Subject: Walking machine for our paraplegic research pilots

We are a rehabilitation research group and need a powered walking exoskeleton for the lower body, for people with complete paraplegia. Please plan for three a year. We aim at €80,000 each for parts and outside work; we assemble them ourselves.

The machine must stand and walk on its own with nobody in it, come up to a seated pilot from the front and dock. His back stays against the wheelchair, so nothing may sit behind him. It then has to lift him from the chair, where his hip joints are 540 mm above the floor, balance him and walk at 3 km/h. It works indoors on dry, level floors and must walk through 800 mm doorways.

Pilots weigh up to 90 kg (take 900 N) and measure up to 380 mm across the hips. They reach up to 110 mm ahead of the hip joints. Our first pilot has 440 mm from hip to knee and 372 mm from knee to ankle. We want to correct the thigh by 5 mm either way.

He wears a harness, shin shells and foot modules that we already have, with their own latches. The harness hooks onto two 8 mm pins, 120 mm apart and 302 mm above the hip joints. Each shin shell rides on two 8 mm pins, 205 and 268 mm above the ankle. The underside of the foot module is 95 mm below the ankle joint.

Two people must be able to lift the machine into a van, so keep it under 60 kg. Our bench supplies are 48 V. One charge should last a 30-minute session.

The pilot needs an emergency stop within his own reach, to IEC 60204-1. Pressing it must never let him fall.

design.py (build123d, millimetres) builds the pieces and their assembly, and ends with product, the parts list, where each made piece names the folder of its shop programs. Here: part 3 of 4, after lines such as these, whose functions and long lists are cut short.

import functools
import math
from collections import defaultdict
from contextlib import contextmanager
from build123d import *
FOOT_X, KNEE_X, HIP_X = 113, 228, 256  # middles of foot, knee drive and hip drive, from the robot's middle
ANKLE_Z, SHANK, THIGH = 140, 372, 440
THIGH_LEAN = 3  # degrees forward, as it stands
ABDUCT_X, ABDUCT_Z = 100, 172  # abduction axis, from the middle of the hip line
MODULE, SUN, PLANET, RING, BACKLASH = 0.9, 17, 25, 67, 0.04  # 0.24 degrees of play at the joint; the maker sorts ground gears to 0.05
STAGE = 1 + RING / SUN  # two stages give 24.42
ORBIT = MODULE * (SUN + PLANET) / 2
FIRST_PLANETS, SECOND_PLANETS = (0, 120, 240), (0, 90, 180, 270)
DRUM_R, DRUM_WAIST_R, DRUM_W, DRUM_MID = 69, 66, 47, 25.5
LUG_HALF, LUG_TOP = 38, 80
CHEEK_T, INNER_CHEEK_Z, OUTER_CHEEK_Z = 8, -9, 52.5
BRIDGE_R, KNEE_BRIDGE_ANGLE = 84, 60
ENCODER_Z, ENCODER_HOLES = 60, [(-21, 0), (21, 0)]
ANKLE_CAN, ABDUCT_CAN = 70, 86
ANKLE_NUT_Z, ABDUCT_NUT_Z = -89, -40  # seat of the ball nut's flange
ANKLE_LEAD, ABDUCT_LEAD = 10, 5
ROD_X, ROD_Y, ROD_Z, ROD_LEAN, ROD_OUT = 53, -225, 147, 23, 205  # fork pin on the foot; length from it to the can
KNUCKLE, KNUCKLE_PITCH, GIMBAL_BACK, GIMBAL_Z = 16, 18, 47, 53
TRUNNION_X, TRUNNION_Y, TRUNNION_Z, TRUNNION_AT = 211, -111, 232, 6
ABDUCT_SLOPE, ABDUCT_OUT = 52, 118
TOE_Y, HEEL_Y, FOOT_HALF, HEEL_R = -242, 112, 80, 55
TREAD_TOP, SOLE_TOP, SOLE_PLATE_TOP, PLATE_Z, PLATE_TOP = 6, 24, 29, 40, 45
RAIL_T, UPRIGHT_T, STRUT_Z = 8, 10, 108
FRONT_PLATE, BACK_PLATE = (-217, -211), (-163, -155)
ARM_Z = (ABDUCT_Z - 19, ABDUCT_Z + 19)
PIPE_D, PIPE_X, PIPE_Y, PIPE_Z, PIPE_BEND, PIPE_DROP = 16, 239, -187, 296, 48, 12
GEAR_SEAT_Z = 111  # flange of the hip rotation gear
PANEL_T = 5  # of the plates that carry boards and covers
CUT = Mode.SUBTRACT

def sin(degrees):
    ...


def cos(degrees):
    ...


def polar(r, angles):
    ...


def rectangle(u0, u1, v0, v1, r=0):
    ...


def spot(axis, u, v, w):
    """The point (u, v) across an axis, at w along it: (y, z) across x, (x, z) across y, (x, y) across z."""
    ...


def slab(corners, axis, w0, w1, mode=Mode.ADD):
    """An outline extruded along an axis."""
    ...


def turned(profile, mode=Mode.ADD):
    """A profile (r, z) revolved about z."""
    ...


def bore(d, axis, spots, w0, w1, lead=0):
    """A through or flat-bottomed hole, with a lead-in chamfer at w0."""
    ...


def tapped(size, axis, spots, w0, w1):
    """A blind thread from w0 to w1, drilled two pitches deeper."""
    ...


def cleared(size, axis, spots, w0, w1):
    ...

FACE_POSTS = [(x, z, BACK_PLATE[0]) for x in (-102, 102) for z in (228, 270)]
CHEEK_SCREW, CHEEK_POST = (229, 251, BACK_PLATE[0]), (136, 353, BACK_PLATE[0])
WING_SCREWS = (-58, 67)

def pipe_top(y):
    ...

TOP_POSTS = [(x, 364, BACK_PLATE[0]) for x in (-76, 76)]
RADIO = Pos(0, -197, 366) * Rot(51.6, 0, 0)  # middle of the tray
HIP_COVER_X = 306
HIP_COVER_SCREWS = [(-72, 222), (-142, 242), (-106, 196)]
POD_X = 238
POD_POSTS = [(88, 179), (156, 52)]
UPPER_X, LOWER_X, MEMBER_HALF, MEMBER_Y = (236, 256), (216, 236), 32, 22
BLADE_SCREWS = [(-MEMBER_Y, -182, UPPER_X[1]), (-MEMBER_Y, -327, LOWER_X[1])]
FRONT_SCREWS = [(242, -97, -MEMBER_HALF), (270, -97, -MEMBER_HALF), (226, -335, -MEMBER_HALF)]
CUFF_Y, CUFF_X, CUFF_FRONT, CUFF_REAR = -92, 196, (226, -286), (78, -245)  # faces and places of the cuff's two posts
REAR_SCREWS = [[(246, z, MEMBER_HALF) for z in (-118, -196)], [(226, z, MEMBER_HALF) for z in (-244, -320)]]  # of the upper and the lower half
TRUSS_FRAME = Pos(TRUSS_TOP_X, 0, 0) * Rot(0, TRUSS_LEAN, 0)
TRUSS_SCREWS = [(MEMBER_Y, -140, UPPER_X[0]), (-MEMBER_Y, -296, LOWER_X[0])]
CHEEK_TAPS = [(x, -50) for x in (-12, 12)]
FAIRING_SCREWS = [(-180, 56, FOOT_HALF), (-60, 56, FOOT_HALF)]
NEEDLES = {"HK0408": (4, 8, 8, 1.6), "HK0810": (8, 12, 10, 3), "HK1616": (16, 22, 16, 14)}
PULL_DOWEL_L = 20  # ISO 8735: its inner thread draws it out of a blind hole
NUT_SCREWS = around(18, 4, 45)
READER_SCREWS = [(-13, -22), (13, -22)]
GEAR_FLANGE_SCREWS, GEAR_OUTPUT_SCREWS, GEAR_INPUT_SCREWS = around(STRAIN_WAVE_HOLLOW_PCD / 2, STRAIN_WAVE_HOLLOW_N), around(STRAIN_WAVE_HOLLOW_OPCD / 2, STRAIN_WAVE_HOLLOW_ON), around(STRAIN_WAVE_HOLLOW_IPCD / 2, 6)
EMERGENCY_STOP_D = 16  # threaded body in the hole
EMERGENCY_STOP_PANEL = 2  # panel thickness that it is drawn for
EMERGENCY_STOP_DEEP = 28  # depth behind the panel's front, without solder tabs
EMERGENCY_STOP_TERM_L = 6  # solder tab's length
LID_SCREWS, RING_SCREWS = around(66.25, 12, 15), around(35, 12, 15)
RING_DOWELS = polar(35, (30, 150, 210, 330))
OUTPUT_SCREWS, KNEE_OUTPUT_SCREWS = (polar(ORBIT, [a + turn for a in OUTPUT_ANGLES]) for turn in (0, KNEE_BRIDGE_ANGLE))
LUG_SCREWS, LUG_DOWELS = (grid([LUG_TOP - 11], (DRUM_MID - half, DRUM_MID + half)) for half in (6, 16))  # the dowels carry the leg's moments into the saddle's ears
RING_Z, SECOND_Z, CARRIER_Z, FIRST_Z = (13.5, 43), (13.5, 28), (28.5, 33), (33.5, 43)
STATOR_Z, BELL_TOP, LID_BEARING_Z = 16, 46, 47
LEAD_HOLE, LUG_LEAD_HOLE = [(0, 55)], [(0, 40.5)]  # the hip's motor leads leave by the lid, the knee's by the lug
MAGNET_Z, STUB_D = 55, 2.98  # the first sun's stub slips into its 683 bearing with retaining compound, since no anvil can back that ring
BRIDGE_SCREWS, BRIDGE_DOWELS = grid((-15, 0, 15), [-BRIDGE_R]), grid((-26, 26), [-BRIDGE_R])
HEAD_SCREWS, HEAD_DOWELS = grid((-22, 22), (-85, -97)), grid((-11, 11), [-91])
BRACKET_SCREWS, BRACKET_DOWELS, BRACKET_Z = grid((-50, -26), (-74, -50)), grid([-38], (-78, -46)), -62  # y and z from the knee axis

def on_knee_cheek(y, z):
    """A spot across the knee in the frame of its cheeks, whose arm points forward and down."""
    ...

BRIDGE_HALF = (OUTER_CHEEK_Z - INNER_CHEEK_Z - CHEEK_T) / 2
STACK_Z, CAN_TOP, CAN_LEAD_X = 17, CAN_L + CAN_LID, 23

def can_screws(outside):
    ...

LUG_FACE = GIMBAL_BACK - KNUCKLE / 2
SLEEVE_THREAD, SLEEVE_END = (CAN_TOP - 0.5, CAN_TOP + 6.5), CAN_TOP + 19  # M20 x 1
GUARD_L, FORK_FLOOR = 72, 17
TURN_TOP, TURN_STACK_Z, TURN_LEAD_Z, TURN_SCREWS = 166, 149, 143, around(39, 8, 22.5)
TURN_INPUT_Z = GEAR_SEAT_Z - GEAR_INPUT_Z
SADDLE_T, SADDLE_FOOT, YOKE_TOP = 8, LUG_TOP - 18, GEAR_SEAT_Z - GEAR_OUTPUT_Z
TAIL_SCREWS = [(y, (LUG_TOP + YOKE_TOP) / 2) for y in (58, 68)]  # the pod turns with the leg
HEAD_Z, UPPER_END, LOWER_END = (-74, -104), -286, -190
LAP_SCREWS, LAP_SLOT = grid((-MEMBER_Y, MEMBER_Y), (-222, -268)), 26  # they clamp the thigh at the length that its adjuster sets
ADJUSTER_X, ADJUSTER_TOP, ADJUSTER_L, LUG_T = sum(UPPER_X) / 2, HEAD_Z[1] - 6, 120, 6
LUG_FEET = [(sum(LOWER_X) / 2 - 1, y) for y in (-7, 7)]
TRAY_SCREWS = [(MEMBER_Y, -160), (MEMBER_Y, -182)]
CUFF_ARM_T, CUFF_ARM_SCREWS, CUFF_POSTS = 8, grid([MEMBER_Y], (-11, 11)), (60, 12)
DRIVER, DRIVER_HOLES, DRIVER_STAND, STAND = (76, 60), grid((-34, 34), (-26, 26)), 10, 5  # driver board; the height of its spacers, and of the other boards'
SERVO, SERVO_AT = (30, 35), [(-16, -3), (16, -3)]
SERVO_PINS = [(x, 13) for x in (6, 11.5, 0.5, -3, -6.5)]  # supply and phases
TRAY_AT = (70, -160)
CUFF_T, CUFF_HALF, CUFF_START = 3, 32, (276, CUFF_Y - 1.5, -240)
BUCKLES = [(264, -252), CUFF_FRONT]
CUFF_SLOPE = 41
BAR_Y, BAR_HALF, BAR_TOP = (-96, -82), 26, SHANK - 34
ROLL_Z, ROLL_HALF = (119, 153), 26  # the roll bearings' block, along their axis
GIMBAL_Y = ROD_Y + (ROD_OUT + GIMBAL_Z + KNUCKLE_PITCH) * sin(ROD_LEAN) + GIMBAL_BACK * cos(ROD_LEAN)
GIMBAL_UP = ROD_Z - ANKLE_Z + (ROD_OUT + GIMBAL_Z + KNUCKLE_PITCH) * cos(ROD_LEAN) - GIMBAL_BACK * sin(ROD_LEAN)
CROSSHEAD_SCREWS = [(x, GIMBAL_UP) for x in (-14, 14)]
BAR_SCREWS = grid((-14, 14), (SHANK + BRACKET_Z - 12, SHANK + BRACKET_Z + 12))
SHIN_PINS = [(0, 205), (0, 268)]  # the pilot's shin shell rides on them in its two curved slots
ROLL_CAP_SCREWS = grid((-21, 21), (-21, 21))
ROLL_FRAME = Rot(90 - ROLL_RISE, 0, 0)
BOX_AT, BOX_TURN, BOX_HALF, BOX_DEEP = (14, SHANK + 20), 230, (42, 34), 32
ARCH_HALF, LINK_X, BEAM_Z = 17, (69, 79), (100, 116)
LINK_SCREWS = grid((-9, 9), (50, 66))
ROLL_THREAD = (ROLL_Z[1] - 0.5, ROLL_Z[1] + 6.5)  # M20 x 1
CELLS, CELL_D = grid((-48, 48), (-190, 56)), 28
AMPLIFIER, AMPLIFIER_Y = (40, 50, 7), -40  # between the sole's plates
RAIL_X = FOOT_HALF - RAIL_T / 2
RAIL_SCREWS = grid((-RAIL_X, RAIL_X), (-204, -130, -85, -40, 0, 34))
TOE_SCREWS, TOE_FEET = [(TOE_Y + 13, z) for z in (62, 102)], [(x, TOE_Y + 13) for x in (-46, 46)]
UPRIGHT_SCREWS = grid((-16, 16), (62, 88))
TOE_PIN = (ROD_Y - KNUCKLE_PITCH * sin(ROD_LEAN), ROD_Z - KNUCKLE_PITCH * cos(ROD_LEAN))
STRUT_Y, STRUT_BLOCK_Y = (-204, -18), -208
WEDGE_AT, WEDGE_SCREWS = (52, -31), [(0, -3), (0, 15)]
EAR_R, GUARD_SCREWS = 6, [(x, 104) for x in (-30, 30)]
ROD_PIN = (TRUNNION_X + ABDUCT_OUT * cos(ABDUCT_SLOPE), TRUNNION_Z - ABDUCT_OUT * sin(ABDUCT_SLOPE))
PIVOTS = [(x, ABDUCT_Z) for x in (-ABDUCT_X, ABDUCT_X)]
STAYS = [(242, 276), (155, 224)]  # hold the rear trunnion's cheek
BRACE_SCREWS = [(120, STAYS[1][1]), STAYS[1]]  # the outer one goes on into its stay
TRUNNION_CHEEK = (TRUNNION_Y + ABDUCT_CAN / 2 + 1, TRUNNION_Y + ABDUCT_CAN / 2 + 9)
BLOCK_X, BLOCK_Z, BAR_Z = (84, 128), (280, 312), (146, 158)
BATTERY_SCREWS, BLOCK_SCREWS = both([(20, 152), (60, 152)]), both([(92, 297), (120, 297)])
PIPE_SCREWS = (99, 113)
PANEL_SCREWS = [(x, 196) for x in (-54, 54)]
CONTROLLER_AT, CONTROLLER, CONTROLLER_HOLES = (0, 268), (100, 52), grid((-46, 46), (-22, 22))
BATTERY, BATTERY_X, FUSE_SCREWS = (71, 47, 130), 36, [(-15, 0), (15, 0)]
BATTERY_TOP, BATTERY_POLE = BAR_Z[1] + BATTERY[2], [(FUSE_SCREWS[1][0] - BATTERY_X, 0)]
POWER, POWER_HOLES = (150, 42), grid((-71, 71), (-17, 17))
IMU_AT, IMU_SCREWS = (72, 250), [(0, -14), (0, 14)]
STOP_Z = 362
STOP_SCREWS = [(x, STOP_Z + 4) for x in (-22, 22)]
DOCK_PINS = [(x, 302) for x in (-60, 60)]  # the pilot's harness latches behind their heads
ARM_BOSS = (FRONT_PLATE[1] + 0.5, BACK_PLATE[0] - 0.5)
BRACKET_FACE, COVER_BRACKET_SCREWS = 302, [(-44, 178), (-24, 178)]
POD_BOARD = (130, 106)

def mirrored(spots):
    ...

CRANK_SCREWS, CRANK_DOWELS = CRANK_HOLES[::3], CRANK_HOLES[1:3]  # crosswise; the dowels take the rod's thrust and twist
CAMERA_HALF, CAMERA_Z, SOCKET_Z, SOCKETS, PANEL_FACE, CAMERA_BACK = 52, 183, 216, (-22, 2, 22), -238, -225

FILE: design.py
# ================================================================ boards, bare, and bought electrics
def board(size, holes, d, pins=()):
    with BuildPart() as laminate:
        slab(rectangle(-size[0] / 2, size[0] / 2, -size[1] / 2, size[1] / 2, 3), "z", 0, 1.6)
        bore(d, "z", holes, 0, 1.6)
        if pins:
            bore(1.8, "z", pins, 0, 1.6)
    return laminate.part


ENCODER = (49, 22)


def make_encoder_board():
    return board(ENCODER, ENCODER_HOLES, 2.7)


def make_driver_board():
    return board(DRIVER, DRIVER_HOLES, 3.2, [(x + u, y + v) for x, y in SERVO_AT for u, v in SERVO_PINS])


def make_controller_board():
    return board(CONTROLLER, CONTROLLER_HOLES, 3.2)


def make_power_board():
    return board(POWER, POWER_HOLES, 3.2)


@functools.cache
def make_case(width, depth, high, edge):
    """Plugs, modules and other closed units."""
    with BuildPart() as case:
        Box(width, depth, high, align=(Align.CENTER, Align.CENTER, Align.MIN))
        fillet(edges().filter_by(Axis.Z), edge)
    return case.part


def make_battery_pack():
    with BuildPart() as pack:
        add(make_case(*BATTERY, 4))
        bore(5, "z", BATTERY_POLE, BATTERY[2], BATTERY[2] - 9)
    return pack.part


def make_main_fuse():
    with BuildPart() as fuse:  # MIDI, bolted at 30
        slab(rectangle(-20.5, 20.5, -6, 6, 2), "z", 0, 1)
        slab(rectangle(-8, 8, -6, 6, 1), "z", 1, 8)
        cleared(5, "z", FUSE_SCREWS, 0, 1)
    return fuse.part


def make_cable_clip():
    with BuildPart() as clip:  # the cables run along y
        slab(rectangle(-9.5, 9.5, -5, 5, 1), "z", 0, 1)
        slab([(-9, 1), (9, 1), (9, 11, 3), (-9, 11, 3)], "y", -3, 3)
        slab(rectangle(-8, 8, 1, 10, 2), "y", -3, 3, CUT)
    return clip.part


TRUNK_TIE_Y = -42


def make_cable_tie():
    """Round the waist pipe and the trunk beside it."""
    with BuildPart() as tie:
        for r, mode in ((PIPE_D / 2 + 1.05, Mode.ADD), (PIPE_D / 2 + 0.05, CUT)):
            slab(rectangle(-14 - r, r, -r, r, r - 0.05), "y", -1.8, 1.8, mode)
    return tie.part


def make_camera():
    with BuildPart() as camera:  # looks along +z
        slab(rectangle(-CAMERA_HALF, CAMERA_HALF, -12.5, 12.5, 12), "z", 0, 29)
        fillet(edges().group_by(Axis.Z)[-1], 1.5)
        bore(7, "z", [(x, 0) for x in (-38, -20, 5, 38)], 29, 28.2)
        tapped(3, "z", [(x, 0) for x in (-22.5, 22.5)], 0, 5)
    return camera.part


def make_inertial_unit():
    with BuildPart() as unit:
        slab(rectangle(-11, 11, -18, 18, 2), "z", 0, 3)
        slab(rectangle(-11, 11, -10, 10, 2), "z", 3, 11)
        cleared(3, "z", IMU_SCREWS, 0, 3)
    return unit.part


def make_socket():
    with BuildPart() as socket:
        turned([(0, -12), (6, -12), (6, 0), (7.5, 0), (7.5, 2, -0.4), (6, 2), (6, 6, -0.4), (4, 6), (4, 1), (0, 1)])
    return socket.part


def make_stop_plate():
    """Behind the top cover, where the pilot's hand finds the button"""
    with BuildPart() as plate:
        slab(rectangle(-28, 28, STOP_Z - 22, STOP_Z + 22, 4), "y", BACK_PLATE[1], BACK_PLATE[1] + EMERGENCY_STOP_PANEL)  # its yellow shows all round the head
        bore(EMERGENCY_STOP_D + 0.2, "y", [(0, STOP_Z)], BACK_PLATE[1], BACK_PLATE[1] + EMERGENCY_STOP_PANEL)
        cleared(3, "y", STOP_SCREWS, BACK_PLATE[1], BACK_PLATE[1] + EMERGENCY_STOP_PANEL)
    return plate.part


# ================================================================ putting it together
# Every screw in metal goes in with threadlocker. "glue" on a thread, a hexagon or a round seat is retaining compound; under batteries, clips and modules it is foam tape
places, bodies, steps = defaultdict(list), defaultdict(list, waist=[]), [[]]
joins, joints, stops, couples, loops, drives, cables = [], [], [], [], [], [], []
X, Y, Z = Vector(1, 0, 0), Vector(0, 1, 0), Vector(0, 0, 1)

SHANK_FRAME = Pos(FOOT_X, 0, ANKLE_Z)
KNEE_FRAME = Pos(0, 0, ANKLE_Z + SHANK)
THIGH_FRAME = KNEE_FRAME * Rot(-THIGH_LEAN, 0, 0) * Pos(0, 0, THIGH)
WAIST_FRAME = Pos(THIGH_FRAME.position)
FOOT_FRAME = Pos(FOOT_X, 0, 0)
ACROSS = Plane.YZ.location  # turns a drive's z to +x and its y upward


def facing(axis, u, v, w, way=1):
    """A place at a spot, with its z along the axis."""
    return Plane(spot(axis, u, v, w), x_dir=Y if axis == "x" else X, z_dir=spot(axis, 0, 0, way)).location


class Side:
    """Places pieces as on the left side; the right side takes their mirror image."""

    def __init__(self, name, sign):
        self.name, self.sign = name, sign

    def point(self, frame, p=(0, 0, 0)):
        q = (frame * Pos(Vector(p))).position
        return [round(v, 3) for v in (self.sign * q.X, q.Y, q.Z)]

    def way(self, frame, d):
        q = (frame * Pos(d)).position - frame.position
        return [round(v, 6) for v in (self.sign * q.X, q.Y, q.Z)]

    def axis(self, frame, d):
        """A hinge's axis, such that both sides move alike."""
        return [self.sign * v for v in self.way(frame, d)]

    def own(self, name):
        return name if name == "waist" else f"{self.name} {name}"

    def piece(self, name):
        return f"{self.name.title()} {name}"

    def place(self, piece, at, body, about="x"):
        """about: the axis across which the piece is its own, or its twin's, mirror image."""
        if self.sign < 0:
            x, z = Vector(self.way(at, X)), Vector(self.way(at, Z))
            at = Plane(self.point(at), x_dir=-x if about == "x" else x, z_dir=-z if about == "z" else z).location
        places[piece].append(at)
        bodies[self.own(body)].append(copy := f"{piece}-{len(places[piece])}")
        return copy

    def step(self, copies, frame, way, travel=70):
        steps[-1].append({"put": copies, "from": self.way(frame, way), "travel": travel} if steps[-1] else {"put": copies})

    def put(self, piece, at, body, way, travel=70, about="x", on=None, by="press"):
        """One step: a copy comes from way, in its own frame, and may be joined to another."""
        copy = self.place(piece, at, body, about)
        self.step([copy], at, way, travel)
        if on:
            joins.append([copy, on, by])
        return copy

    def several(self, piece, frame, axis, spots, w, way, body, travel=50, on=None, by="press"):
        copies = [self.place(piece, frame * facing(axis, p[0], p[1], w, way), body) for p in spots]
        self.step(copies, frame, spot(axis, 0, 0, way), travel)
        joins.extend([copy, on, by] for copy in copies if on)
        return copies

    def screws(self, kind, size, length, frame, axis, spots, seat, way, body):
        """Screws whose heads bear at seat and look along way."""
        name = f"Tapping screw {size}x{length}" if kind == "Tapping" else f"{kind} screw M{size}x{length}"
        return self.several(name, frame, axis, spots, seat, way, body, length + 12)

    def dowels(self, frame, spots, face, way, body, holder):
        """Dowels that are driven through a cheek into the face behind it."""
        self.several("Dowel 6x16", frame, "z", spots, face - 8 * way, way, body, 30, holder)

    def cover_screws(self, frame, axis, feet, way, body):
        for u, v, w in feet:
            self.screws("Cap", 3, 8, frame, axis, [(u, v)], w + 3 * way, way, body)
            steps[-1][-1]["travel"] = 140

    def bearing(self, name, at, outer, inner, way, housing=None, shaft=None):
        """outer, inner: the bodies of its rings. Gives both rings."""
        rings = [self.place(f"Bearing {name} outer ring", at, outer), self.place(f"Bearing {name} inner ring", at, inner)]
        self.step(rings, at, way, 80)
        joins.extend([ring, seat, "press"] for ring, seat in zip(rings, (housing, shaft)) if seat)
        return rings

    @contextmanager
    def aside(self, name):
        steps.append([])
        yield
        done = steps.pop()
        steps[-1].append({"group": self.own(name), "steps": done})

    def mount(self, name, frame, way, travel=90):
        step = {"put": ["@" + self.own(name)]}
        steps[-1].append(step | {"from": self.way(frame, way), "travel": travel} if any("put" in s for s in steps[-1]) else step)

    def hinge(self, name, on, moves, frame, d, span=None):
        joints.append({"name": self.own(name), "type": "hinge", "on": self.own(on), "moves": self.own(moves), "at": self.point(frame), "axis": self.axis(frame, d)} | ({"range": span} if span else {}))

    def couple(self, follows, drive, ratio, between, **more):
        couples.append({"follows": self.own(follows), "drive": self.own(drive), "ratio": ratio, "between": between, **more})

    def drive(self, joint, motor, rated, peak, speed, **more):
        drives.append({"joint": self.own(joint), "by": motor, "rated": rated, "peak": peak, "speed": speed, "brake": False, **more})

    def cable(self, d, start, end, *runs, straight=0):
        """start, end: terminals (body, frame, point, way out). A run is a body, a frame and the points that are tied to that body. straight: the length in its grommet."""
        body, frame, point, way = start
        if straight:
            start = (body, frame, Vector(point) + way * straight, way)
        ties = [(on, Vector(self.point(at, p))) for on, at, *points in (start[:3], *runs, end[:3]) for p in points]
        legs = [b - a for (_, a), (_, b) in zip(ties, ties[1:])]
        ways = [self.way(start[1], start[3]), *((a / a.dot(a) + b / b.dot(b)).normalized() for a, b in zip(legs, legs[1:])), self.way(end[1], -end[3])]
        through = [[self.own(on), list(p), list(heading)] for (on, p), heading in zip(ties, ways)]
        cables.append({"d": d, "finish": "black rubber", "through": [[self.own(body), self.point(frame, point), ways[0]]] * bool(straight) + through})

    def encoder(self, at, body, length=6):
        self.put("Encoder board", at, body, Z, 20)
        self.screws("Cap", 2.5, length, at, "z", ENCODER_HOLES, 1.6, 1, body)

    def board(self, name, at, holes):
        """A board on spacers, over a plate of the waist whose face is z = 0 of at."""
        self.several("Board spacer", at, "z", holes, 0, 1, "waist", 20)
        self.put(name, at * Pos(0, 0, STAND), "waist", Z, 25)
        self.screws("Cap", 3, 10, at, "z", holes, STAND + 1.6, 1, "waist")

    def drivers(self, at, body, screwed=True):
        """A driver board, whose two servo modules lie with their heat plates on z = 0 of at."""
        self.several("Driver spacer", at, "z", DRIVER_HOLES, 0, 1, body, 20)
        with self.aside(f"{body} drivers"):
            board = self.put("Driver board", at * Pos(0, 0, DRIVER_STAND), body, Z)
            self.several("Servo module", at, "z", SERVO_AT, 0, 1, body, 20, board, "solder")
            steps[-1][-1]["from"] = self.way(at, -Z)
        self.mount(f"{body} drivers", at, Z, 30)
        if screwed:
            self.screws("Cap", 3, 16, at, "z", DRIVER_HOLES, DRIVER_STAND + 1.6, 1, body)


def planet_place(angle, z):
    """A planet in mesh with a sun that has a tooth on +x."""
    return Pos(*polar(ORBIT, [angle])[0], z) * Rot(0, 0, angle + 180 - (0.5 - angle * SUN / 360) * 360 / PLANET)

def rotary_drive(side, name, frame, turn, fixed, moving, sense, encoder):
    """Motor and two planetary stages in one drum; its output stands at turn, and sense turns its axes the way the joint counts."""
    rotor, carrier, at = f"{name} rotor", f"{name} carrier", lambda z: frame * Pos(0, 0, z)
    slow, middle, fast = (frame * Rot(0, 0, turn * STAGE**k) for k in range(3))

    def pins(pin, angles, z, holder, on, orbit):
        side.several(pin, frame * Rot(0, 0, orbit), "z", polar(ORBIT, angles), z, 1, on, 70, holder)

    def planets(piece, needle, angles, z, on, first, orbit):
        gears, riding = [], frame * Rot(0, 0, orbit)
        for k, angle in enumerate(angles, first):
            body, place = f"{name} planet {k}", riding * planet_place(angle, z[0]) * Rot(0, 0, -orbit * RING / PLANET)
            gears.append((body, side.put(piece, place, body, Z, about="y")))
            side.put(f"Needle bearing {needle}", place * Pos(0, 0, (z[1] - z[0] - NEEDLES[needle][2]) / 2), body, Z, on=gears[-1][1])
            side.hinge(body, on, body, place, Z * sense)
        return gears

    side.hinge(rotor, fixed, rotor, frame, Z * sense)
    side.hinge(carrier, fixed, carrier, frame, Z * sense)
    with side.aside(f"{name} sun"):  # both bearings are pressed on the bench, where an anvil backs the sun
        second_sun = side.put("Second sun", middle, carrier, Z, about="y")
        sun_ring, _ = side.bearing("6000", at(4.5), moving, carrier, -Z, None, second_sun)
        _, stub_ring = side.bearing("683", at(CARRIER_Z[1] - 3), carrier, rotor, Z, second_sun)
    with side.aside(f"{name} first carrier"):  # and so are the first stage's pins
        disc = side.put("First carrier", middle, carrier, Z, about="y")
        pins("Dowel 4x14", FIRST_PLANETS, CARRIER_Z[0], disc, carrier, turn * STAGE)
    with side.aside(f"{name} drive"):
        housing = side.put("Drive housing", frame, fixed, Z)
        _, inner = side.bearing("6810", at(2.5), fixed, moving, Z, housing)
        output = side.put("Output carrier", slow, moving, Z, on=inner)
        side.mount(f"{name} sun", frame, Z, 70)  # a sleeve over the sun bears on the outer ring
        joins.append([sun_ring, output, "press"])
        bell_ring, _ = side.bearing("6815", at(3.5), rotor, fixed, Z, None, housing)
        ring = side.put("Ring gear", frame, fixed, Z, about="y")
        side.screws("Countersunk", 3, 20, frame, "z", RING_SCREWS, 0, -1, fixed)
        side.several("Dowel 3x20", frame, "z", RING_DOWELS, 20, -1, fixed, 30, ring)
        pins("Dowel 8x35", SECOND_PLANETS, -8, output, moving, turn)
        second = planets("Second planet", "HK0810", SECOND_PLANETS, SECOND_Z, moving, 4, turn)
        side.mount(f"{name} first carrier", frame, Z, 70)
        joins.append([disc, second_sun, "glue"])
        first = planets("First planet", "HK0408", FIRST_PLANETS, FIRST_Z, carrier, 1, turn * STAGE)
        first_sun = side.put("First sun", fast, rotor, Z, about="y", on=stub_ring, by="glue")
        stator = side.put("Leg motor stator", at(STATOR_Z), fixed, Z, on=housing, by="glue")
        bell = side.put("Rotor bell", fast, rotor, Z, on=bell_ring)
        joins.append([bell, first_sun, "glue"])
        magnets = side.put("Leg motor rotor", at(STATOR_Z), rotor, Z, on=bell, by="glue")
        side.put("Encoder magnet", at(MAGNET_Z), rotor, Z, 20, on=first_sun, by="glue")
        outer, _ = side.bearing("6805", at(LID_BEARING_Z), fixed, rotor, Z, None, bell)
        lid = side.put("Drive lid", frame, fixed, Z, 30, on=outer)
        side.screws("Cap", 2.5, 8, frame, "z", LID_SCREWS, DRUM_W + 2, 1, fixed)
        if name == "knee":
            side.several("Lug grommet", frame, "y", LUG_LEAD_HOLE, LUG_TOP - 16.5, 1, fixed, 20, housing)
        else:
            side.several("Drive grommet", frame, "z", LEAD_HOLE, DRUM_W, 1, fixed, 20, lid)
        cheek_ring, _ = side.bearing("6810", at(OUTER_CHEEK_Z), moving, fixed, Z, None, lid)
        side.encoder(encoder, fixed)
    for body, gear in second:
        side.couple(body, name, -RING / PLANET, [gear, ring])
    side.couple(carrier, name, STAGE, [second_sun, second[0][1]])
    for body, gear in first:
        side.couple(body, carrier, -RING / PLANET, [gear, ring])
    side.couple(rotor, carrier, STAGE, [first_sun, first[0][1]])
    side.drive(name, [stator, magnets], 80, 200, 480)
    return housing, cheek_ring


def fasten_lug(side, frame, body, housing):
    """Both ears of a saddle are screwed and dowelled to a drive's lug."""
    for way in (-1, 1):
        side.screws("Countersunk", 5, 16, frame, "x", LUG_SCREWS, way * (LUG_HALF + SADDLE_T), way, body)
        side.several("Pull dowel 6x20", frame, "x", LUG_DOWELS, way * (LUG_HALF + SADDLE_T - PULL_DOWEL_L), way, body, 30, housing)


def screw_drive(side, name, kind, frame, nut_z, lead_x):
    """A motor whose hollow sleeve turns a ball nut. Gives can, sleeve, nut and motor."""
    fixed, rotor, at = f"{name} can", f"{name} rotor", lambda z: frame * Pos(0, 0, z)
    outside = ANKLE_CAN if kind == "Ankle" else ABDUCT_CAN
    side.hinge(rotor, fixed, rotor, frame, Z)
    tube = side.put(f"{kind} sleeve", frame, rotor, Z)
    outer, _ = side.bearing("6907", frame, fixed, rotor, Z, None, tube)
    magnets = side.put(f"{kind} motor rotor", at(STACK_Z), rotor, Z, on=tube, by="glue")
    can = side.put(f"{kind} can", frame, fixed, Z, 80, on=outer)
    stator = side.put(f"{kind} motor stator", at(STACK_Z), fixed, Z, on=can, by="glue")
    lid = side.put(f"{kind} lid", frame, fixed, Z, 40)
    side.screws("Cap", 2.5, 14, frame, "z", can_screws(outside), CAN_TOP, 1, fixed)
    side.bearing("6804", at(CAN_TOP - 7), fixed, rotor, Z, lid, tube)  # the lock nut sets the play of both bearings
    side.several("Lead grommet", frame, "z", [(lead_x, 0)], CAN_TOP - 9, 1, fixed, 20, lid)
    side.put("Lock nut", at(CAN_TOP), rotor, Z, 30, on=tube, by="glue")
    side.put("Encoder ring", at(SLEEVE_THREAD[1]), rotor, Z, 30, on=tube, by="glue")
    side.put("Encoder reader", at(CAN_TOP), fixed, Z, 30)
    side.screws("Cap", 2.5, 16, frame, "z", READER_SCREWS, CAN_TOP + 10, 1, fixed)
    nut = side.put(f"{kind} ball nut", at(nut_z), rotor, -Z, 50)
    side.screws("Cap", 4, 12, frame, "z", NUT_SCREWS, nut_z - 3.5, -1, rotor)
    return can, tube, nut, [stator, magnets]


INNER_CAN, OUTER_CAN = (FOOT_FRAME * Pos(x, ROD_Y, ROD_Z) * Rot(-ROD_LEAN, 0, 0) * Pos(0, 0, ROD_OUT) for x in (-ROD_X, ROD_X))


def ankle_drive(side, name, frame):
    pin, rod = frame * Pos(0, 0, -ROD_OUT), f"{name} rod"
    top = frame * Pos(0, GIMBAL_BACK, GIMBAL_Z)
    side.hinge(f"{name} upper gimbal", "shank", f"{name} upper knuckle", top * Pos(0, 0, KNUCKLE_PITCH), X, [-20, 20])
    side.hinge(f"{name} swing", f"{name} upper knuckle", f"{name} can", top, Y, [-12, 12])
    joints.append({"name": side.own(rod), "type": "turn-slide", "on": side.own(f"{name} can"), "moves": side.own(rod), "at": side.point(frame, (0, 0, ANKLE_NUT_Z)), "axis": side.way(frame, Z),
                   "range": {"slide": [-86, 79], "turn": [-20, 20]}})
    side.hinge(f"{name} lower gimbal", rod, f"{name} lower knuckle", pin, Y, [-25, 25])
    for way in (-1, 1):  # the pin lies in two ears of the toe block
        loops.append({"between": [side.own(f"{name} lower knuckle"), side.own("foot")], "at": side.point(pin, (way * (KNUCKLE / 2 - 1), 0, -KNUCKLE_PITCH)), "axis": [1, 0, 0]})
    with side.aside(f"{name} drive"):
        _, tube, nut, motor = screw_drive(side, name, "Ankle", frame, ANKLE_NUT_Z, CAN_LEAD_X)
        guard = side.put("Guard tube", frame * Pos(0, 0, SLEEVE_THREAD[1] + 6), f"{name} rotor", Z, 20, on=tube, by="glue")
        side.put("Guard plug", frame * Pos(0, 0, SLEEVE_THREAD[1] + 6 + GUARD_L), f"{name} rotor", Z, 20, on=guard)
        screw = side.put("Ankle ball screw", pin, rod, -Z, 200)
        fork = side.put("Rod fork", pin, rod, -Z, 20)
        side.screws("Cap", 6, 16, pin, "z", [(0, 0)], FORK_FLOOR, -1, rod)
        steps[-1][-1]["travel"] = 50
        side.put("Knuckle", pin * Rot(0, 180, 0), f"{name} lower knuckle", Z, 30)
        side.several("Dowel 8x26", pin, "y", [(0, 0)], -13, 1, rod, 30, fork)
        side.put("Knuckle", top, f"{name} upper knuckle", Y, 30)
        side.several("Shoulder screw 8x16", frame, "y", [(0, GIMBAL_Z)], LUG_FACE, 1, f"{name} can")
    side.couple(f"{name} rotor", f"{rod}.slide", 360 / ANKLE_LEAD, [nut, screw], unit=True)
    return motor


def foot(side):
    frame, body = FOOT_FRAME, "foot"
    with side.aside("sole"):
        plate = side.put("Foot plate", frame, body, Z)
        rails = [side.put("Side rail", frame * Pos(x, 0, 0), body, Z) for x in (-RAIL_X, RAIL_X)]
        side.screws("Cap", 4, 12, frame, "z", RAIL_SCREWS, PLATE_Z, -1, body)
        toe = side.put("Toe block", frame, body, Z, 100)
        side.screws("Cap", 5, 14, frame, "z", TOE_FEET, PLATE_Z, -1, body)
        side.several("Load cell", frame, "z", CELLS, SOLE_PLATE_TOP, 1, body)
        steps[-1][-1]["from"] = [0, 0, -1]
        side.screws("Countersunk", 5, 10, frame, "z", CELLS, PLATE_TOP, 1, body)
        wedge = frame * Pos(side.sign * WEDGE_AT[0], WEDGE_AT[1], PLATE_TOP)
        side.put("Dock wedge", wedge, body, Z, 90)
        side.screws("Cap", 4, 12, wedge, "z", WEDGE_SCREWS, PLATE_Z - PLATE_TOP, -1, body)
        side.put("Cell amplifier", frame * Pos(0, AMPLIFIER_Y, PLATE_Z - AMPLIFIER[2]), body, -Z, 20, on=plate, by="glue")
        sole = side.put("Sole plate", frame, body, -Z, 20)
        side.screws("Button", 5, 10, frame, "z", CELLS, SOLE_TOP, -1, body)
        cushion = side.put("Sole cushion", frame, body, -Z, 30, on=sole, by="glue")
        side.put("Tread", frame, body, -Z, 20, on=cushion, by="glue")
    return toe


def roll_bearing(side, at, shank):
    """A tapered roller bearing, its cup pressed into the shank. Gives the cone."""
    cup, cone = side.place("Taper bearing cup", at, "shank"), side.place("Taper bearing cone", at, "arch")
    side.step([cup, cone], at, Z, 40)
    joins.append([cup, shank, "press"])
    return cone


def lower_leg(side):
    roll = SHANK_FRAME * ROLL_FRAME
    side.hinge("ankle roll", "shank", "arch", roll, Z, [-15, 15])
    side.hinge("ankle pitch", "arch", "foot", SHANK_FRAME, -X, [-24, 20])
    toe = foot(side)
    with side.aside("lower leg"):
        shank = side.put("Shank", roll, "shank", Z)
        lower = roll_bearing(side, roll * Pos(0, 0, ROLL_Z[0] + 15) * Rot(0, 180, 0), shank)
        side.put("Roll spacer", roll * Pos(0, 0, BEAM_Z[1]), "arch", -Z, 20)
        arch = side.put("Ankle arch", roll, "arch", -Z, 30)
        shaft = side.put("Roll shaft", roll, "arch", -Z, 70, on=arch)  # a sleeve through the empty upper seat backs the lower cone
        upper = roll_bearing(side, roll * Pos(0, 0, ROLL_Z[1] - 15), shank)  # with an anvil under the shaft's head
        joins.extend([cone, shaft, "press"] for cone in (lower, upper))
        side.put("Lock nut", roll * Pos(0, 0, ROLL_Z[1]), "arch", Z, 20, on=shaft, by="glue")
        side.put("Encoder magnet", roll * Pos(0, 0, ROLL_THREAD[1] + 0.5), "arch", Z, 20, on=shaft, by="glue")
        side.put("Roll cap", roll, "shank", Z, 20)
        side.screws("Cap", 3, 18, roll, "z", ROLL_CAP_SCREWS, ROLL_Z[1] + 12, 1, "shank")
        side.encoder(ROLL_ENCODER, "shank")
        side.several("Cable clip", SHANK_FRAME, "y", [(0, 180), (0, 220)], BAR_Y[0], -1, "shank", 20, shank, "glue")
        side.put("Crosshead", SHANK_FRAME * Pos(0, GIMBAL_Y, GIMBAL_UP), "shank", Y, 30)
        side.screws("Cap", 6, 25, SHANK_FRAME, "y", CROSSHEAD_SCREWS, BAR_Y[0], -1, "shank")
        side.several("Shoulder screw 8x16", SHANK_FRAME, "y", SHIN_PINS, BAR_Y[1], 1, "shank", 20)
        for way in (-1, 1):
            side.put("Arch link", roll * Rot(0, 0, 90 - 90 * way) * Pos(sum(LINK_X) / 2, 0, 0), "arch", X, 20, "y")
            side.screws("Countersunk", 5, 20, roll, "x", LINK_SCREWS, way * LINK_X[1], way, "arch")
        side.mount("sole", FOOT_FRAME, -Z, 120)
        for way in (-1, 1):
            at, pivot = FOOT_FRAME * Rot(0, 0, 90 - 90 * way) * Pos(FOOT_HALF, 0, 0), SHANK_FRAME * facing("x", 0, 0, 0, way)
            side.put("Pivot spacer", pivot * Pos(0, 0, LINK_X[1]), "arch", Z, 20)
            upright = side.place("Upright", at, "foot", "y")
            side.step([upright], at, X, 20)
            side.screws("Button", 5, 16, FOOT_FRAME, "x", UPRIGHT_SCREWS, way * (FOOT_HALF + UPRIGHT_T), way, "foot")
            side.bearing("6000", pivot * Pos(0, 0, FOOT_HALF + 2), "foot", "arch", Z, upright)
            side.put("Pivot shim", pivot * Pos(0, 0, FOOT_HALF + UPRIGHT_T), "arch", Z, 20)
            screw = side.put("Shoulder screw 10x12", pivot * Pos(0, 0, LINK_X[1]), "arch", Z, 40)
            x = way * (FOOT_HALF + UPRIGHT_T / 2)
            strut = side.put("Strut", FOOT_FRAME * facing("y", x, STRUT_Z, STRUT_Y[1] - 1, -1), "foot", Z, 20, on=upright, by="glue")
            side.put("Strut block", FOOT_FRAME * Pos(x, STRUT_BLOCK_Y, STRUT_Z), "foot", -Y, 50, on=strut, by="glue")
            side.screws("Button", 4, 16, FOOT_FRAME, "x", [(STRUT_BLOCK_Y, STRUT_Z - 11)], way * (FOOT_HALF + UPRIGHT_T), way, "foot")
            side.screws("Button", 5, 16, FOOT_FRAME, "x", TOE_SCREWS, way * FOOT_HALF, way, "foot")
        side.put("Encoder magnet", pivot * Pos(0, 0, LINK_X[1] + 19), "arch", Z, 20, on=screw, by="glue")
        side.several("Encoder spacer", PITCH_ENCODER, "z", ENCODER_HOLES, -13, 1, "foot", 20)
        side.encoder(PITCH_ENCODER, "foot", 20)
        side.put(side.piece("foot fairing"), FOOT_FRAME, "foot", X, 40)
        side.cover_screws(FOOT_FRAME, "x", FAIRING_SCREWS, 1, "foot")
        motors = []
        for name, frame, way in (("inner ankle", INNER_CAN, -1), ("outer ankle", OUTER_CAN, 1)):
            motors.append(ankle_drive(side, name, frame))
            side.mount(f"{name} drive", frame, -Y, 60)
            side.several("Shoulder screw 8x16", SHANK_FRAME, "x", [(GIMBAL_Y, GIMBAL_UP)], way * (ROD_X - KNUCKLE / 2), way, "shank")
            side.several("Dowel 8x30", FOOT_FRAME, "x", [TOE_PIN], way * (ROD_X - 15), way, "foot", 60, toe)
        side.put("Toe guard", FOOT_FRAME, "foot", -Y, 20)
        side.screws("Cap", 3, 8, FOOT_FRAME, "y", GUARD_SCREWS, TOE_Y - 3, -1, "foot")
    side.drive("ankle pitch", motors[1], 70, 170, 300, **{"with": side.own("ankle roll")})
    side.drive("ankle roll", motors[0], 30, 70, 48, **{"with": side.own("ankle pitch")})


KNEE_DRIVE = THIGH_FRAME * Pos(KNEE_X - DRUM_MID, 0, -THIGH) * ACROSS
KNEE_CHEEKS = KNEE_FRAME * Pos(KNEE_X - DRUM_MID, 0, 0) * ACROSS * Rot(0, 0, -KNEE_BRIDGE_ANGLE)
HIP_DRIVE = WAIST_FRAME * Pos(HIP_X - DRUM_MID, 0, 0) * ACROSS
HIP_CHEEKS = THIGH_FRAME * Pos(HIP_X - DRUM_MID, 0, 0) * ACROSS
KNEE_BOX = SHANK_FRAME * facing("y", *BOX_AT, BAR_Y[0] - PANEL_T, -1) * Rot(0, 0, BOX_TURN)
THIGH_BOARD = THIGH_FRAME * facing("x", *TRAY_AT, UPPER_X[1] + PANEL_T) * Rot(0, 0, 90)
POD_FRAME = WAIST_FRAME * facing("x", *POD_BOARD, POD_X)
PLUG_FRAME = WAIST_FRAME * Pos(POD_X + 26.1, 108.1, 180)
TURN_FRAME = WAIST_FRAME * Pos(HIP_X, 0, 0)
STOP_FRAME = WAIST_FRAME * facing("y", 0, STOP_Z, BACK_PLATE[1] + EMERGENCY_STOP_PANEL) * Rot(0, 0, 90)
ABDUCT_FRAME = WAIST_FRAME * Pos(TRUNNION_X, TRUNNION_Y, TRUNNION_Z) * Rot(0, 90 + ABDUCT_SLOPE, 0) * Pos(0, 0, -TRUNNION_AT)
HALF_TURN = Rot(0, 0, 180)
HIP_ENCODER, KNEE_ENCODER = HIP_DRIVE * Pos(0, 0, ENCODER_Z), KNEE_DRIVE * Pos(0, 0, ENCODER_Z) * HALF_TURN
TURN_ENCODER, ROLL_ENCODER = TURN_FRAME * Pos(0, 0, ARM_Z[1]) * HALF_TURN, SHANK_FRAME * ROLL_FRAME * Pos(0, 0, ROLL_Z[1] + 12) * HALF_TURN
PITCH_ENCODER = SHANK_FRAME * facing("x", 0, 0, FOOT_HALF + UPRIGHT_T + 13) * Rot(0, 0, -90)
DECK_FRAME = WAIST_FRAME * Pos(0, PIPE_Y, BLOCK_Z[1])
POWER_FRAME, CONTROLLER_FRAME = DECK_FRAME * Pos(0, 0, 3) * HALF_TURN, WAIST_FRAME * facing("y", *CONTROLLER_AT, FRONT_PLATE[0], -1)
IMU_FRAME, RADIO_FRAME = WAIST_FRAME * facing("y", *IMU_AT, FRONT_PLATE[0], -1), WAIST_FRAME * RADIO * Pos(0, 8, 4)


def outer_cheek(side, frame, body, ring, bridge):
    cheek = side.put("Outer cheek", frame, body, Z, 30, on=ring)
    side.dowels(frame, BRIDGE_DOWELS, OUTER_CHEEK_Z, 1, body, bridge)
    side.screws("Countersunk", 6, 20, frame, "z", BRIDGE_SCREWS, OUTER_CHEEK_Z + CHEEK_T + 1, 1, body)
    return cheek


def adjuster(side, member):
    """A wheel on a screw in the upper member bears on a lug of the lower one."""
    # The length is set once for a pilot, 9 either way, and the thigh's covers are printed to it; it is no joint here
    at = lambda z: THIGH_FRAME * Pos(ADJUSTER_X, 0, z)
    side.put("Adjuster lug", THIGH_FRAME, "thigh", -X, 50, "y")
    side.screws("Cap", 4, 12, THIGH_FRAME, "z", LUG_FEET, LOWER_END + LUG_T, 1, "thigh")
    side.put("Adjuster wheel", at(LOWER_END + LUG_T), "thigh", X, 40)
    side.put("Adjuster nut", at(LOWER_END - 5.2), "thigh", X, 40)
    side.put("Adjuster screw", at(HEAD_Z[1] + 14), "thigh", Z, 150, on=member, by="glue")


def leg(side):
    side.hinge("hip rotation", "hip arm", "hip", TURN_FRAME * Pos(0, 0, YOKE_TOP), Z, [-22, 30])
    side.hinge("hip flexion", "hip", "thigh", HIP_DRIVE, -Z, [-30 - THIGH_LEAN, 120 - THIGH_LEAN])  # the cuff gives way to the waist from 105, and the covers meet at 113
    side.hinge("knee", "thigh", "shank", KNEE_DRIVE, Z, [-THIGH_LEAN, 150 - THIGH_LEAN])
    lower_leg(side)
    knee_housing, knee_ring = rotary_drive(side, "knee", KNEE_DRIVE, THIGH_LEAN, "thigh", "shank", 1, KNEE_ENCODER)
    hip_housing, hip_ring = rotary_drive(side, "hip flexion", HIP_DRIVE, -THIGH_LEAN, "hip", "thigh", -1, HIP_ENCODER)
    with side.aside("leg"):
        cheek_face = INNER_CHEEK_Z + CHEEK_T
        side.put(side.piece("knee cheek"), KNEE_CHEEKS, "shank", Z)
        bridge = side.put("Knee bridge", KNEE_CHEEKS * Pos(0, 0, cheek_face + BRIDGE_HALF), "shank", Z, 20, "z")
        side.dowels(KNEE_CHEEKS, BRIDGE_DOWELS, cheek_face, -1, "shank", bridge)
        side.screws("Countersunk", 6, 20, KNEE_CHEEKS, "z", BRIDGE_SCREWS, INNER_CHEEK_Z, -1, "shank")
        bracket = side.put("Knee bracket", SHANK_FRAME * Pos(0, 0, SHANK + BRACKET_Z), "shank", -X, 30, "z")
        side.dowels(KNEE_CHEEKS, [on_knee_cheek(*p) for p in BRACKET_DOWELS], INNER_CHEEK_Z, 1, "shank", bracket)
        side.screws("Countersunk", 5, 16, KNEE_CHEEKS, "z", [on_knee_cheek(*p) for p in BRACKET_SCREWS], cheek_face, 1, "shank")
        side.mount("knee drive", KNEE_DRIVE, Z)
        side.screws("Button", 5, 20, KNEE_CHEEKS, "z", KNEE_OUTPUT_SCREWS, INNER_CHEEK_Z, -1, "shank")
        outer_cheek(side, KNEE_CHEEKS, "shank", knee_ring, bridge)
        saddle = side.put("Lower thigh member", THIGH_FRAME, "thigh", Z, 40, "y")
        stops.append({"joint": side.own("knee"), "at": -THIGH_LEAN, "between": [bridge, saddle]})
        fasten_lug(side, KNEE_DRIVE, "thigh", knee_housing)
        member = side.put("Upper thigh member", THIGH_FRAME, "thigh", X, 40, "y")
        side.screws("Cap", 6, 35, THIGH_FRAME, "x", LAP_SCREWS, UPPER_X[1], 1, "thigh")
        adjuster(side, member)
        side.put("Hip cheek", HIP_CHEEKS, "thigh", -Z, 20)
        side.dowels(HIP_CHEEKS, HEAD_DOWELS, cheek_face, -1, "thigh", member)
        side.screws("Cap", 6, 20, HIP_CHEEKS, "z", HEAD_SCREWS, INNER_CHEEK_Z, -1, "thigh")
        side.mount("hip flexion drive", HIP_DRIVE, Z)
        side.screws("Button", 5, 20, HIP_CHEEKS, "z", OUTPUT_SCREWS, INNER_CHEEK_Z, -1, "thigh")
        cheek = outer_cheek(side, HIP_CHEEKS, "thigh", hip_ring, member)
        side.several("Cable clip", HIP_CHEEKS, "z", [(15, -62)], OUTER_CHEEK_Z + CHEEK_T + 1, 1, "thigh", 20, cheek, "glue")
        side.mount("lower leg", SHANK_FRAME, -Y, 60)
        side.put("Knee plate", SHANK_FRAME * Pos(0, BAR_Y[0] - PANEL_T / 2, 0), "shank", -Y, 20, "y")
        side.screws("Cap", 6, 30, SHANK_FRAME, "y", BAR_SCREWS, BAR_Y[0] - PANEL_T, -1, "shank")
        side.drivers(KNEE_BOX, "shank", False)
        side.put("Driver cover", KNEE_BOX * Pos(0, 0, DRIVER_STAND), "shank", Z, 40)
        side.screws("Cap", 3, 18, KNEE_BOX, "z", DRIVER_HOLES, DRIVER_STAND + 4.6, 1, "shank")
        steps[-1][-1]["travel"] = 40
        side.put("Thigh tray", THIGH_FRAME * Pos(UPPER_X[1] + PANEL_T / 2, 0, 0), "thigh", X, 20)
        side.screws("Cap", 3, 10, THIGH_FRAME, "x", TRAY_SCREWS, UPPER_X[1] + PANEL_T, 1, "thigh")
        side.drivers(THIGH_BOARD, "thigh")
    return hip_housing


def thigh_covers(side):
    frame, arm = THIGH_FRAME, THIGH_FRAME * Pos(LOWER_X[0], 0, CUFF_REAR[1])
    side.put("Cuff arm", arm, "thigh", -X, 20, "z")
    side.screws("Countersunk", 5, 16, arm, "x", CUFF_ARM_SCREWS, -CUFF_ARM_T, -1, "thigh")
    for name, feet in zip(("upper rear cover", "lower rear cover"), REAR_SCREWS):
        side.put(side.piece(name), frame, "thigh", Y, 120)
        side.cover_screws(frame, "y", feet, 1, "thigh")
    side.put(side.piece("thigh truss"), frame * TRUSS_FRAME, "thigh", -X, 50)
    side.cover_screws(frame, "x", TRUSS_SCREWS, -1, "thigh")
    side.put(side.piece("thigh front cover"), frame, "thigh", -Y, 70)
    side.cover_screws(frame, "y", FRONT_SCREWS, -1, "thigh")
    for name, screw in zip(("upper blade", "lower blade"), BLADE_SCREWS):
        side.put(side.piece(name), frame, "thigh", X, 110)
        side.cover_screws(frame, "x", [screw], 1, "thigh")
    side.put(side.piece("knee cap"), KNEE_FRAME, "shank", X, 40)
    side.screws("Cap", 3, 10, KNEE_CHEEKS, "z", CHEEK_TAPS, OUTER_CHEEK_Z + CHEEK_T + 4, 1, "shank")
    steps[-1][-1]["travel"] = 50
    side.several(f"Cuff post {CUFF_POSTS[0]}", frame, "y", [CUFF_FRONT], -MEMBER_HALF, -1, "thigh", 70)
    side.several(f"Cuff post {CUFF_POSTS[1]}", frame, "x", [CUFF_REAR], LOWER_X[0] - CUFF_ARM_T, -1, "thigh", 25)
    cuff = side.put(side.piece("cuff"), frame, "thigh", -X, 100)
    for u, v in BUCKLES:
        side.put("Buckle", frame * facing("y", u, v, CUFF_Y - CUFF_T, -1) * Rot(0, 0, CUFF_SLOPE), "thigh", Z, 20, on=cuff, by="sew")
    side.screws("Button", 6, 12, frame, "y", [CUFF_FRONT], CUFF_Y - CUFF_T - 3, -1, "thigh")
    side.several("Cuff washer", frame, "x", [CUFF_REAR], CUFF_X - CUFF_T, -1, "thigh", 10)
    side.screws("Button", 6, 12, frame, "x", [CUFF_REAR], CUFF_X - CUFF_T - 1.6, -1, "thigh")


def hip(side):
    """Hip arm with the rotation unit."""
    frame, gear, arm_body, rotor = TURN_FRAME, TURN_FRAME * Pos(0, 0, GEAR_SEAT_Z) * Rot(0, 180, 0), "hip arm", "rotation rotor"
    side.hinge(rotor, arm_body, rotor, frame * Pos(0, 0, TURN_INPUT_Z), Z)
    with side.aside("hip"):
        unit = [side.place(f"Wave gear {part}", gear, body) for part, body in (("housing", arm_body), ("output", "hip"), ("input", rotor))]
        side.step(unit, frame, Z)
        hub = side.put("Rotation hub", frame, rotor, Z, 20)
        side.screws("Cap", 3, 22, frame, "z", GEAR_INPUT_SCREWS, TURN_STACK_Z + 12, 1, rotor)
        magnets = side.put("Rotation motor rotor", frame * Pos(0, 0, TURN_STACK_Z), rotor, Z, 50, on=hub, by="glue")
        side.put("Encoder magnet", frame * Pos(0, 0, ARM_Z[1] - 5), rotor, Z, 20, on=hub, by="glue")
        housing = side.put("Rotation housing", frame, arm_body, Z, 90)
        side.screws("Cap", 3, 14, frame, "z", GEAR_FLANGE_SCREWS, GEAR_SEAT_Z - 8, -1, arm_body)
        stator = side.put("Rotation motor stator", frame * Pos(0, 0, TURN_STACK_Z), arm_body, Z, 50, on=housing, by="glue")
        side.several("Lead grommet", frame, "y", [(0, TURN_LEAD_Z)], 34, 1, arm_body, 20, housing)
        side.put("Hip yoke", WAIST_FRAME * Pos(HIP_X, 0, 0), "hip", -Z, 20)
        side.screws("Cap", 4, 12, frame, "z", GEAR_OUTPUT_SCREWS, LUG_TOP + 4.5, -1, "hip")
        arm = side.put(side.piece("hip arm"), WAIST_FRAME, arm_body, Z, 80)
        side.screws("Cap", 4, 35, frame, "z", TURN_SCREWS, ARM_Z[1], 1, arm_body)
        crank = side.put(side.piece("crank"), WAIST_FRAME, arm_body, X, 40)
        side.screws("Cap", 6, 40, WAIST_FRAME, "z", CRANK_SCREWS, ARM_Z[1], 1, arm_body)
        side.dowels(WAIST_FRAME, CRANK_DOWELS, TURN_TOP, 1, arm_body, crank)
        steps[-1][-1]["travel"] = 40
        side.encoder(TURN_ENCODER, arm_body)
        side.several("Cable clip", frame, "z", [(35, 0)], ARM_Z[1], 1, arm_body, 20, arm, "glue")
        side.several("Needle spacer", WAIST_FRAME, "y", [(ABDUCT_X, ABDUCT_Z)], ARM_BOSS[0] + 17, 1, arm_body, 40)
        for y, way in ((ARM_BOSS[0] + 17, -1), (ARM_BOSS[1] - 17, 1)):
            side.several("Needle bearing HK1616", WAIST_FRAME, "y", [(ABDUCT_X, ABDUCT_Z)], y, way, arm_body, 30, arm)
    side.couple(rotor, "hip rotation", -100, [unit[2], unit[1]], unit=True)
    side.drive("hip rotation", [stator, magnets], 40, 82, 180)
    return crank


def pod(side):
    side.put("Pod plate", WAIST_FRAME * Pos(POD_X - PANEL_T / 2, 0, 0), "hip", -X, 20)
    side.screws("Cap", 4, 12, WAIST_FRAME, "x", TAIL_SCREWS, POD_X - PANEL_T, -1, "hip")
    side.drivers(POD_FRAME, "hip")
    shell = side.put(side.piece("pod"), WAIST_FRAME, "hip", X, 60)
    side.screws("Tapping", 2.9, 13, WAIST_FRAME, "x", POD_POSTS, POD_X - PANEL_T, -1, "hip")
    side.put("Power plug", PLUG_FRAME, "hip", Z, 30, on=shell, by="glue")


def abduction(side):
    frame, eye = ABDUCT_FRAME, ABDUCT_FRAME * Pos(0, 0, TRUNNION_AT + ABDUCT_OUT)
    side.hinge("abduction trunnion", "waist", "abduction can", frame * Pos(0, 0, TRUNNION_AT), -Y, [-12, 28])
    joints.append({"name": side.own("abduction rod"), "type": "slide", "on": side.own("abduction can"), "moves": side.own("abduction rod"), "at": side.point(frame, (0, 0, ABDUCT_NUT_Z)), "axis": side.way(frame, Z), "range": [-34, 20]})
    loops.append({"between": [side.own("abduction rod"), side.own("hip arm")], "at": side.point(eye), "axis": [0, 1, 0]})
    with side.aside("abduction drive"):
        can, _, nut, motor = screw_drive(side, "abduction", "Abduction", frame, ABDUCT_NUT_Z, -CAN_LEAD_X)
        screw = side.put("Abduction ball screw", frame, "abduction rod", Z, 160)
        side.put("Rod eye", eye, "abduction rod", Z, 20, on=screw, by="glue")
        for way in (-1, 1):
            side.several("Dowel 8x20", frame, "y", [(0, TRUNNION_AT)], way * (ABDUCT_CAN / 2 - 11), way, "abduction can", 30, can)
    side.couple("abduction rotor", "abduction rod", 360 / ABDUCT_LEAD, [nut, screw], unit=True)
    side.drive("hip abduction", motor, 100, 250, 132)  # its lever is 106 to 126 long; 9 inward needs the other leg out of the way


def battery(sides):
    """Both packs on their bar, linked by the main fuse. It goes in from below, and comes out again to be charged."""
    left, frame = sides[0], WAIST_FRAME * Pos(0, (FRONT_PLATE[1] + BACK_PLATE[0]) / 2, 0)
    with left.aside("battery"):
        bar = left.put("Battery bar", WAIST_FRAME, "waist", Z)
        for side in sides:
            side.put("Battery pack", frame * Pos(BATTERY_X, 0, BAR_Z[1]), "waist", Z, 20, "y", bar, "glue")
        left.put("Main fuse", frame * Pos(0, 0, BATTERY_TOP), "waist", Z, 20)
        left.screws("Button", 5, 8, frame, "z", FUSE_SCREWS, BATTERY_TOP + 1, 1, "waist")
    left.mount("battery", frame, -Z, 160)
    left.screws("Cap", 5, 16, WAIST_FRAME, "y", BATTERY_SCREWS, BACK_PLATE[1], 1, "waist")
    left.screws("Cap", 5, 14, WAIST_FRAME, "y", BATTERY_SCREWS, FRONT_PLATE[0], -1, "waist")

def robot():
    left, right = sides = Side("left", 1), Side("right", -1)
    frame, (front, back) = WAIST_FRAME, (FRONT_PLATE, BACK_PLATE)
    cranks, hip_housings = {}, {}
    for side in sides:
        side.hinge("hip abduction", "waist", "hip arm", frame * Pos(ABDUCT_X, sum(ARM_BOSS) / 2, ABDUCT_Z), -Y, [-9, 16])
        hip_housings[side] = leg(side)
        cranks[side] = hip(side)
        abduction(side)
    plate = left.place("Back plate", frame, "waist")
    steps[-1].append({"put": [plate]})
    for side in sides:
        side.put("Pipe block", frame * Pos(sum(BLOCK_X) / 2, 0, 0), "waist", -Y)
        side.put("Waist brace", frame * Pos((BRACE_SCREWS[0][0] + BRACE_SCREWS[1][0]) / 2, 0, BRACE_SCREWS[0][1]), "waist", -Y)
    left.screws("Cap", 5, 16, frame, "y", BLOCK_SCREWS, back[1], 1, "waist")
    front_plate = left.put("Front plate", frame, "waist", -Y, 20)
    left.screws("Cap", 5, 14, frame, "y", BLOCK_SCREWS, front[0], -1, "waist")
    left.screws("Cap", 6, 60, frame, "y", mirrored(BRACE_SCREWS[:1]), front[0], -1, "waist")
    for side in sides:
        side.several("Trunnion bush", frame, "y", [(TRUNNION_X, TRUNNION_Z)], back[0], 1, "waist", 20, plate)
        side.several("Trunnion stay", frame, "y", STAYS, back[1], 1, "waist", 20)
        side.screws("Countersunk", 6, 20, frame, "y", STAYS[:1], back[0], -1, "waist")
        side.screws("Cap", 6, 70, frame, "y", STAYS[1:], front[0], -1, "waist")
        side.mount("abduction drive", frame, Y, 100)
        cheek = side.put("Trunnion cheek", frame * Pos(0, sum(TRUNNION_CHEEK) / 2, 0), "waist", Y, 20, "y")
        side.several("Trunnion bush", frame, "y", [(TRUNNION_X, TRUNNION_Z)], TRUNNION_CHEEK[0], 1, "waist", 20, cheek)
        side.screws("Cap", 6, 20, frame, "y", STAYS, TRUNNION_CHEEK[1], 1, "waist")
        side.mount("hip", frame, Vector(cos(ABDUCT_SLOPE), 0, -sin(ABDUCT_SLOPE)), 150)
        side.several("Dowel 8x30", frame, "y", [ROD_PIN], TRUNNION_Y + 15, -1, "hip arm", 110, cranks[side])
    for y in (front[1], ARM_BOSS[1]):
        left.several("Thrust washer", frame, "y", PIVOTS, y, 1, "waist")
        steps[-1][-1]["from"] = [0, 0, -1]
    left.several("Dowel 16x60", frame, "y", PIVOTS, front[0] + 60, -1, "waist", 70, front_plate)
    for side in sides:
        pipe = side.put(side.piece("waist pipe"), frame, "waist", X, 50)
        tie = side.place("Cable tie", frame * Pos(PIPE_X, TRUNK_TIE_Y, PIPE_Z), "waist", "y")
        steps[-1].append({"put": [tie], "in_place": "tied"})
        joins.append([tie, pipe, "tie"])
    left.put("Deck", DECK_FRAME, "waist", Z)
    left.screws("Cap", 4, 35, DECK_FRAME, "z", mirrored([(x, 0) for x in PIPE_SCREWS]), 3, 1, "waist")
    left.board("Power board", POWER_FRAME, POWER_HOLES)
    left.board("Controller board", CONTROLLER_FRAME, CONTROLLER_HOLES)
    left.put("Inertial unit", IMU_FRAME, "waist", Z, 20)
    left.screws("Cap", 3, 8, IMU_FRAME, "z", IMU_SCREWS, 3, 1, "waist")
    with left.aside("camera"):
        panel = left.put("Socket panel", frame, "waist", Y)
        left.put("Depth camera", frame * facing("y", 0, CAMERA_Z, CAMERA_BACK, -1), "waist", Z, 20)
        left.screws("Cap", 3, 12, frame, "y", [(x, CAMERA_Z) for x in (-22.5, 22.5)], front[0], 1, "waist")
        left.several("Service socket", frame, "y", [(x, SOCKET_Z) for x in SOCKETS], PANEL_FACE, -1, "waist", 20)
    left.mount("camera", frame, -Y, 30)
    left.screws("Cap", 4, 12, frame, "y", PANEL_SCREWS, CAMERA_BACK, -1, "waist")
    with left.aside("stop"):
        left.put("Stop plate", frame, "waist", Y)
        left.step([left.place(f"Stop button {part}", STOP_FRAME, "waist") for part in ("body", "head")], frame, Y, 20)
        for part in ("nut", "contacts"):
            left.put(f"Stop button {part}", STOP_FRAME, "waist", -Z, 20)
    left.mount("stop", frame, Y, 45)
    left.screws("Cap", 3, 8, frame, "y", STOP_SCREWS, back[1] + EMERGENCY_STOP_PANEL, 1, "waist")
    left.several("Dock collar", frame, "y", DOCK_PINS, back[1], 1, "waist", 20)
    left.several("Shoulder screw 8x16", frame, "y", DOCK_PINS, back[1] + 3, 1, "waist", 20)
    left.put("Belly pad", frame, "waist", Y, 20, on="Back plate-1", by="glue")
    for side in sides:
        side.mount("leg", frame, -Z, 40)
        fasten_lug(side, HIP_DRIVE, "hip", hip_housings[side])
        pod(side)
        thigh_covers(side)
        side.put(side.piece("cheek cover"), frame, "waist", -Y, 200)
        side.screws("Tapping", 2.9, 16, frame, "y", [CHEEK_POST], back[1], 1, "waist")
        side.cover_screws(frame, "y", [CHEEK_SCREW], -1, "waist")
        side.put(side.piece("wing"), frame, "waist", Z, 50)
        side.cover_screws(frame, "z", [(PIPE_X, y, pipe_top(y - 5)) for y in WING_SCREWS], 1, "waist")
        side.put("Cover bracket", frame * Pos(BRACKET_FACE + PANEL_T / 2, 0, 0), "hip arm", X, 20)
        side.screws("Cap", 4, 12, frame, "x", COVER_BRACKET_SCREWS, BRACKET_FACE + PANEL_T, 1, "hip arm")
        side.put(side.piece("hip cover"), frame, "hip arm", X, 30)
        side.screws("Cap", 3, 8, frame, "x", HIP_COVER_SCREWS, HIP_COVER_X + 4, 1, "hip arm")
    left.put("Face cover", frame, "waist", -Y, 110)
    left.screws("Tapping", 2.9, 16, frame, "y", FACE_POSTS, back[1], 1, "waist")
    cover = left.put("Top cover", frame, "waist", Z, 90)
    left.screws("Tapping", 2.9, 16, frame, "y", TOP_POSTS, back[1], 1, "waist")
    left.put("Radio", RADIO_FRAME, "waist", Z, 20, on=cover, by="glue")
    battery(sides)
    for side in sides:
        looms(side)
    waist_looms(left)


# ================================================================ looms
BATTERY_D, SUPPLY_D, LEG_PHASES_D, PHASES_D, BUS_D, SIGNAL_D, WIRE_D = 4.5, 6, 5.5, 4, 3, 2.4, 1.6
STOP_TABS, CELL_LEAD_Z, READER_PLUG = EMERGENCY_STOP_DEEP + EMERGENCY_STOP_TERM_L, PLATE_Z - 4, (-18, -21.7, CAN_TOP + 7)
ARCH_FRAME = SHANK_FRAME * ROLL_FRAME


def driver_plugs(body, frame):
    """The terminals of a driver board: body, frame, point and the way out."""
    plugs = {"supply": (0, 30.6, 6.7, Y), "supply on": (0, -37.3, 6.7, -Y), "cells": (0, -11.7, 5.2, Z)}
    for channel, way in (("A", -1), ("B", 1)):
        plugs |= {f"motor {channel}": (way * 16, 35.2, 6.7, Y), f"bus {channel}": (way * 22, -28.9, 3.5, -Y), f"rotor {channel}": (way * 30.4, -11.7, 5.2, Z), f"joint {channel}": (way * 17.6, -11.7, 5.2, Z)}
    return {name: (body, frame, (x, y, DRIVER_STAND + z), out) for name, (x, y, z, out) in plugs.items()}


def encoder_plug(body, frame):
    return body, frame, (0, -10.1, 3.5), -Y


def controller(x, y, out):
    return "waist", CONTROLLER_FRAME, (x, y, STAND + 3.5), out
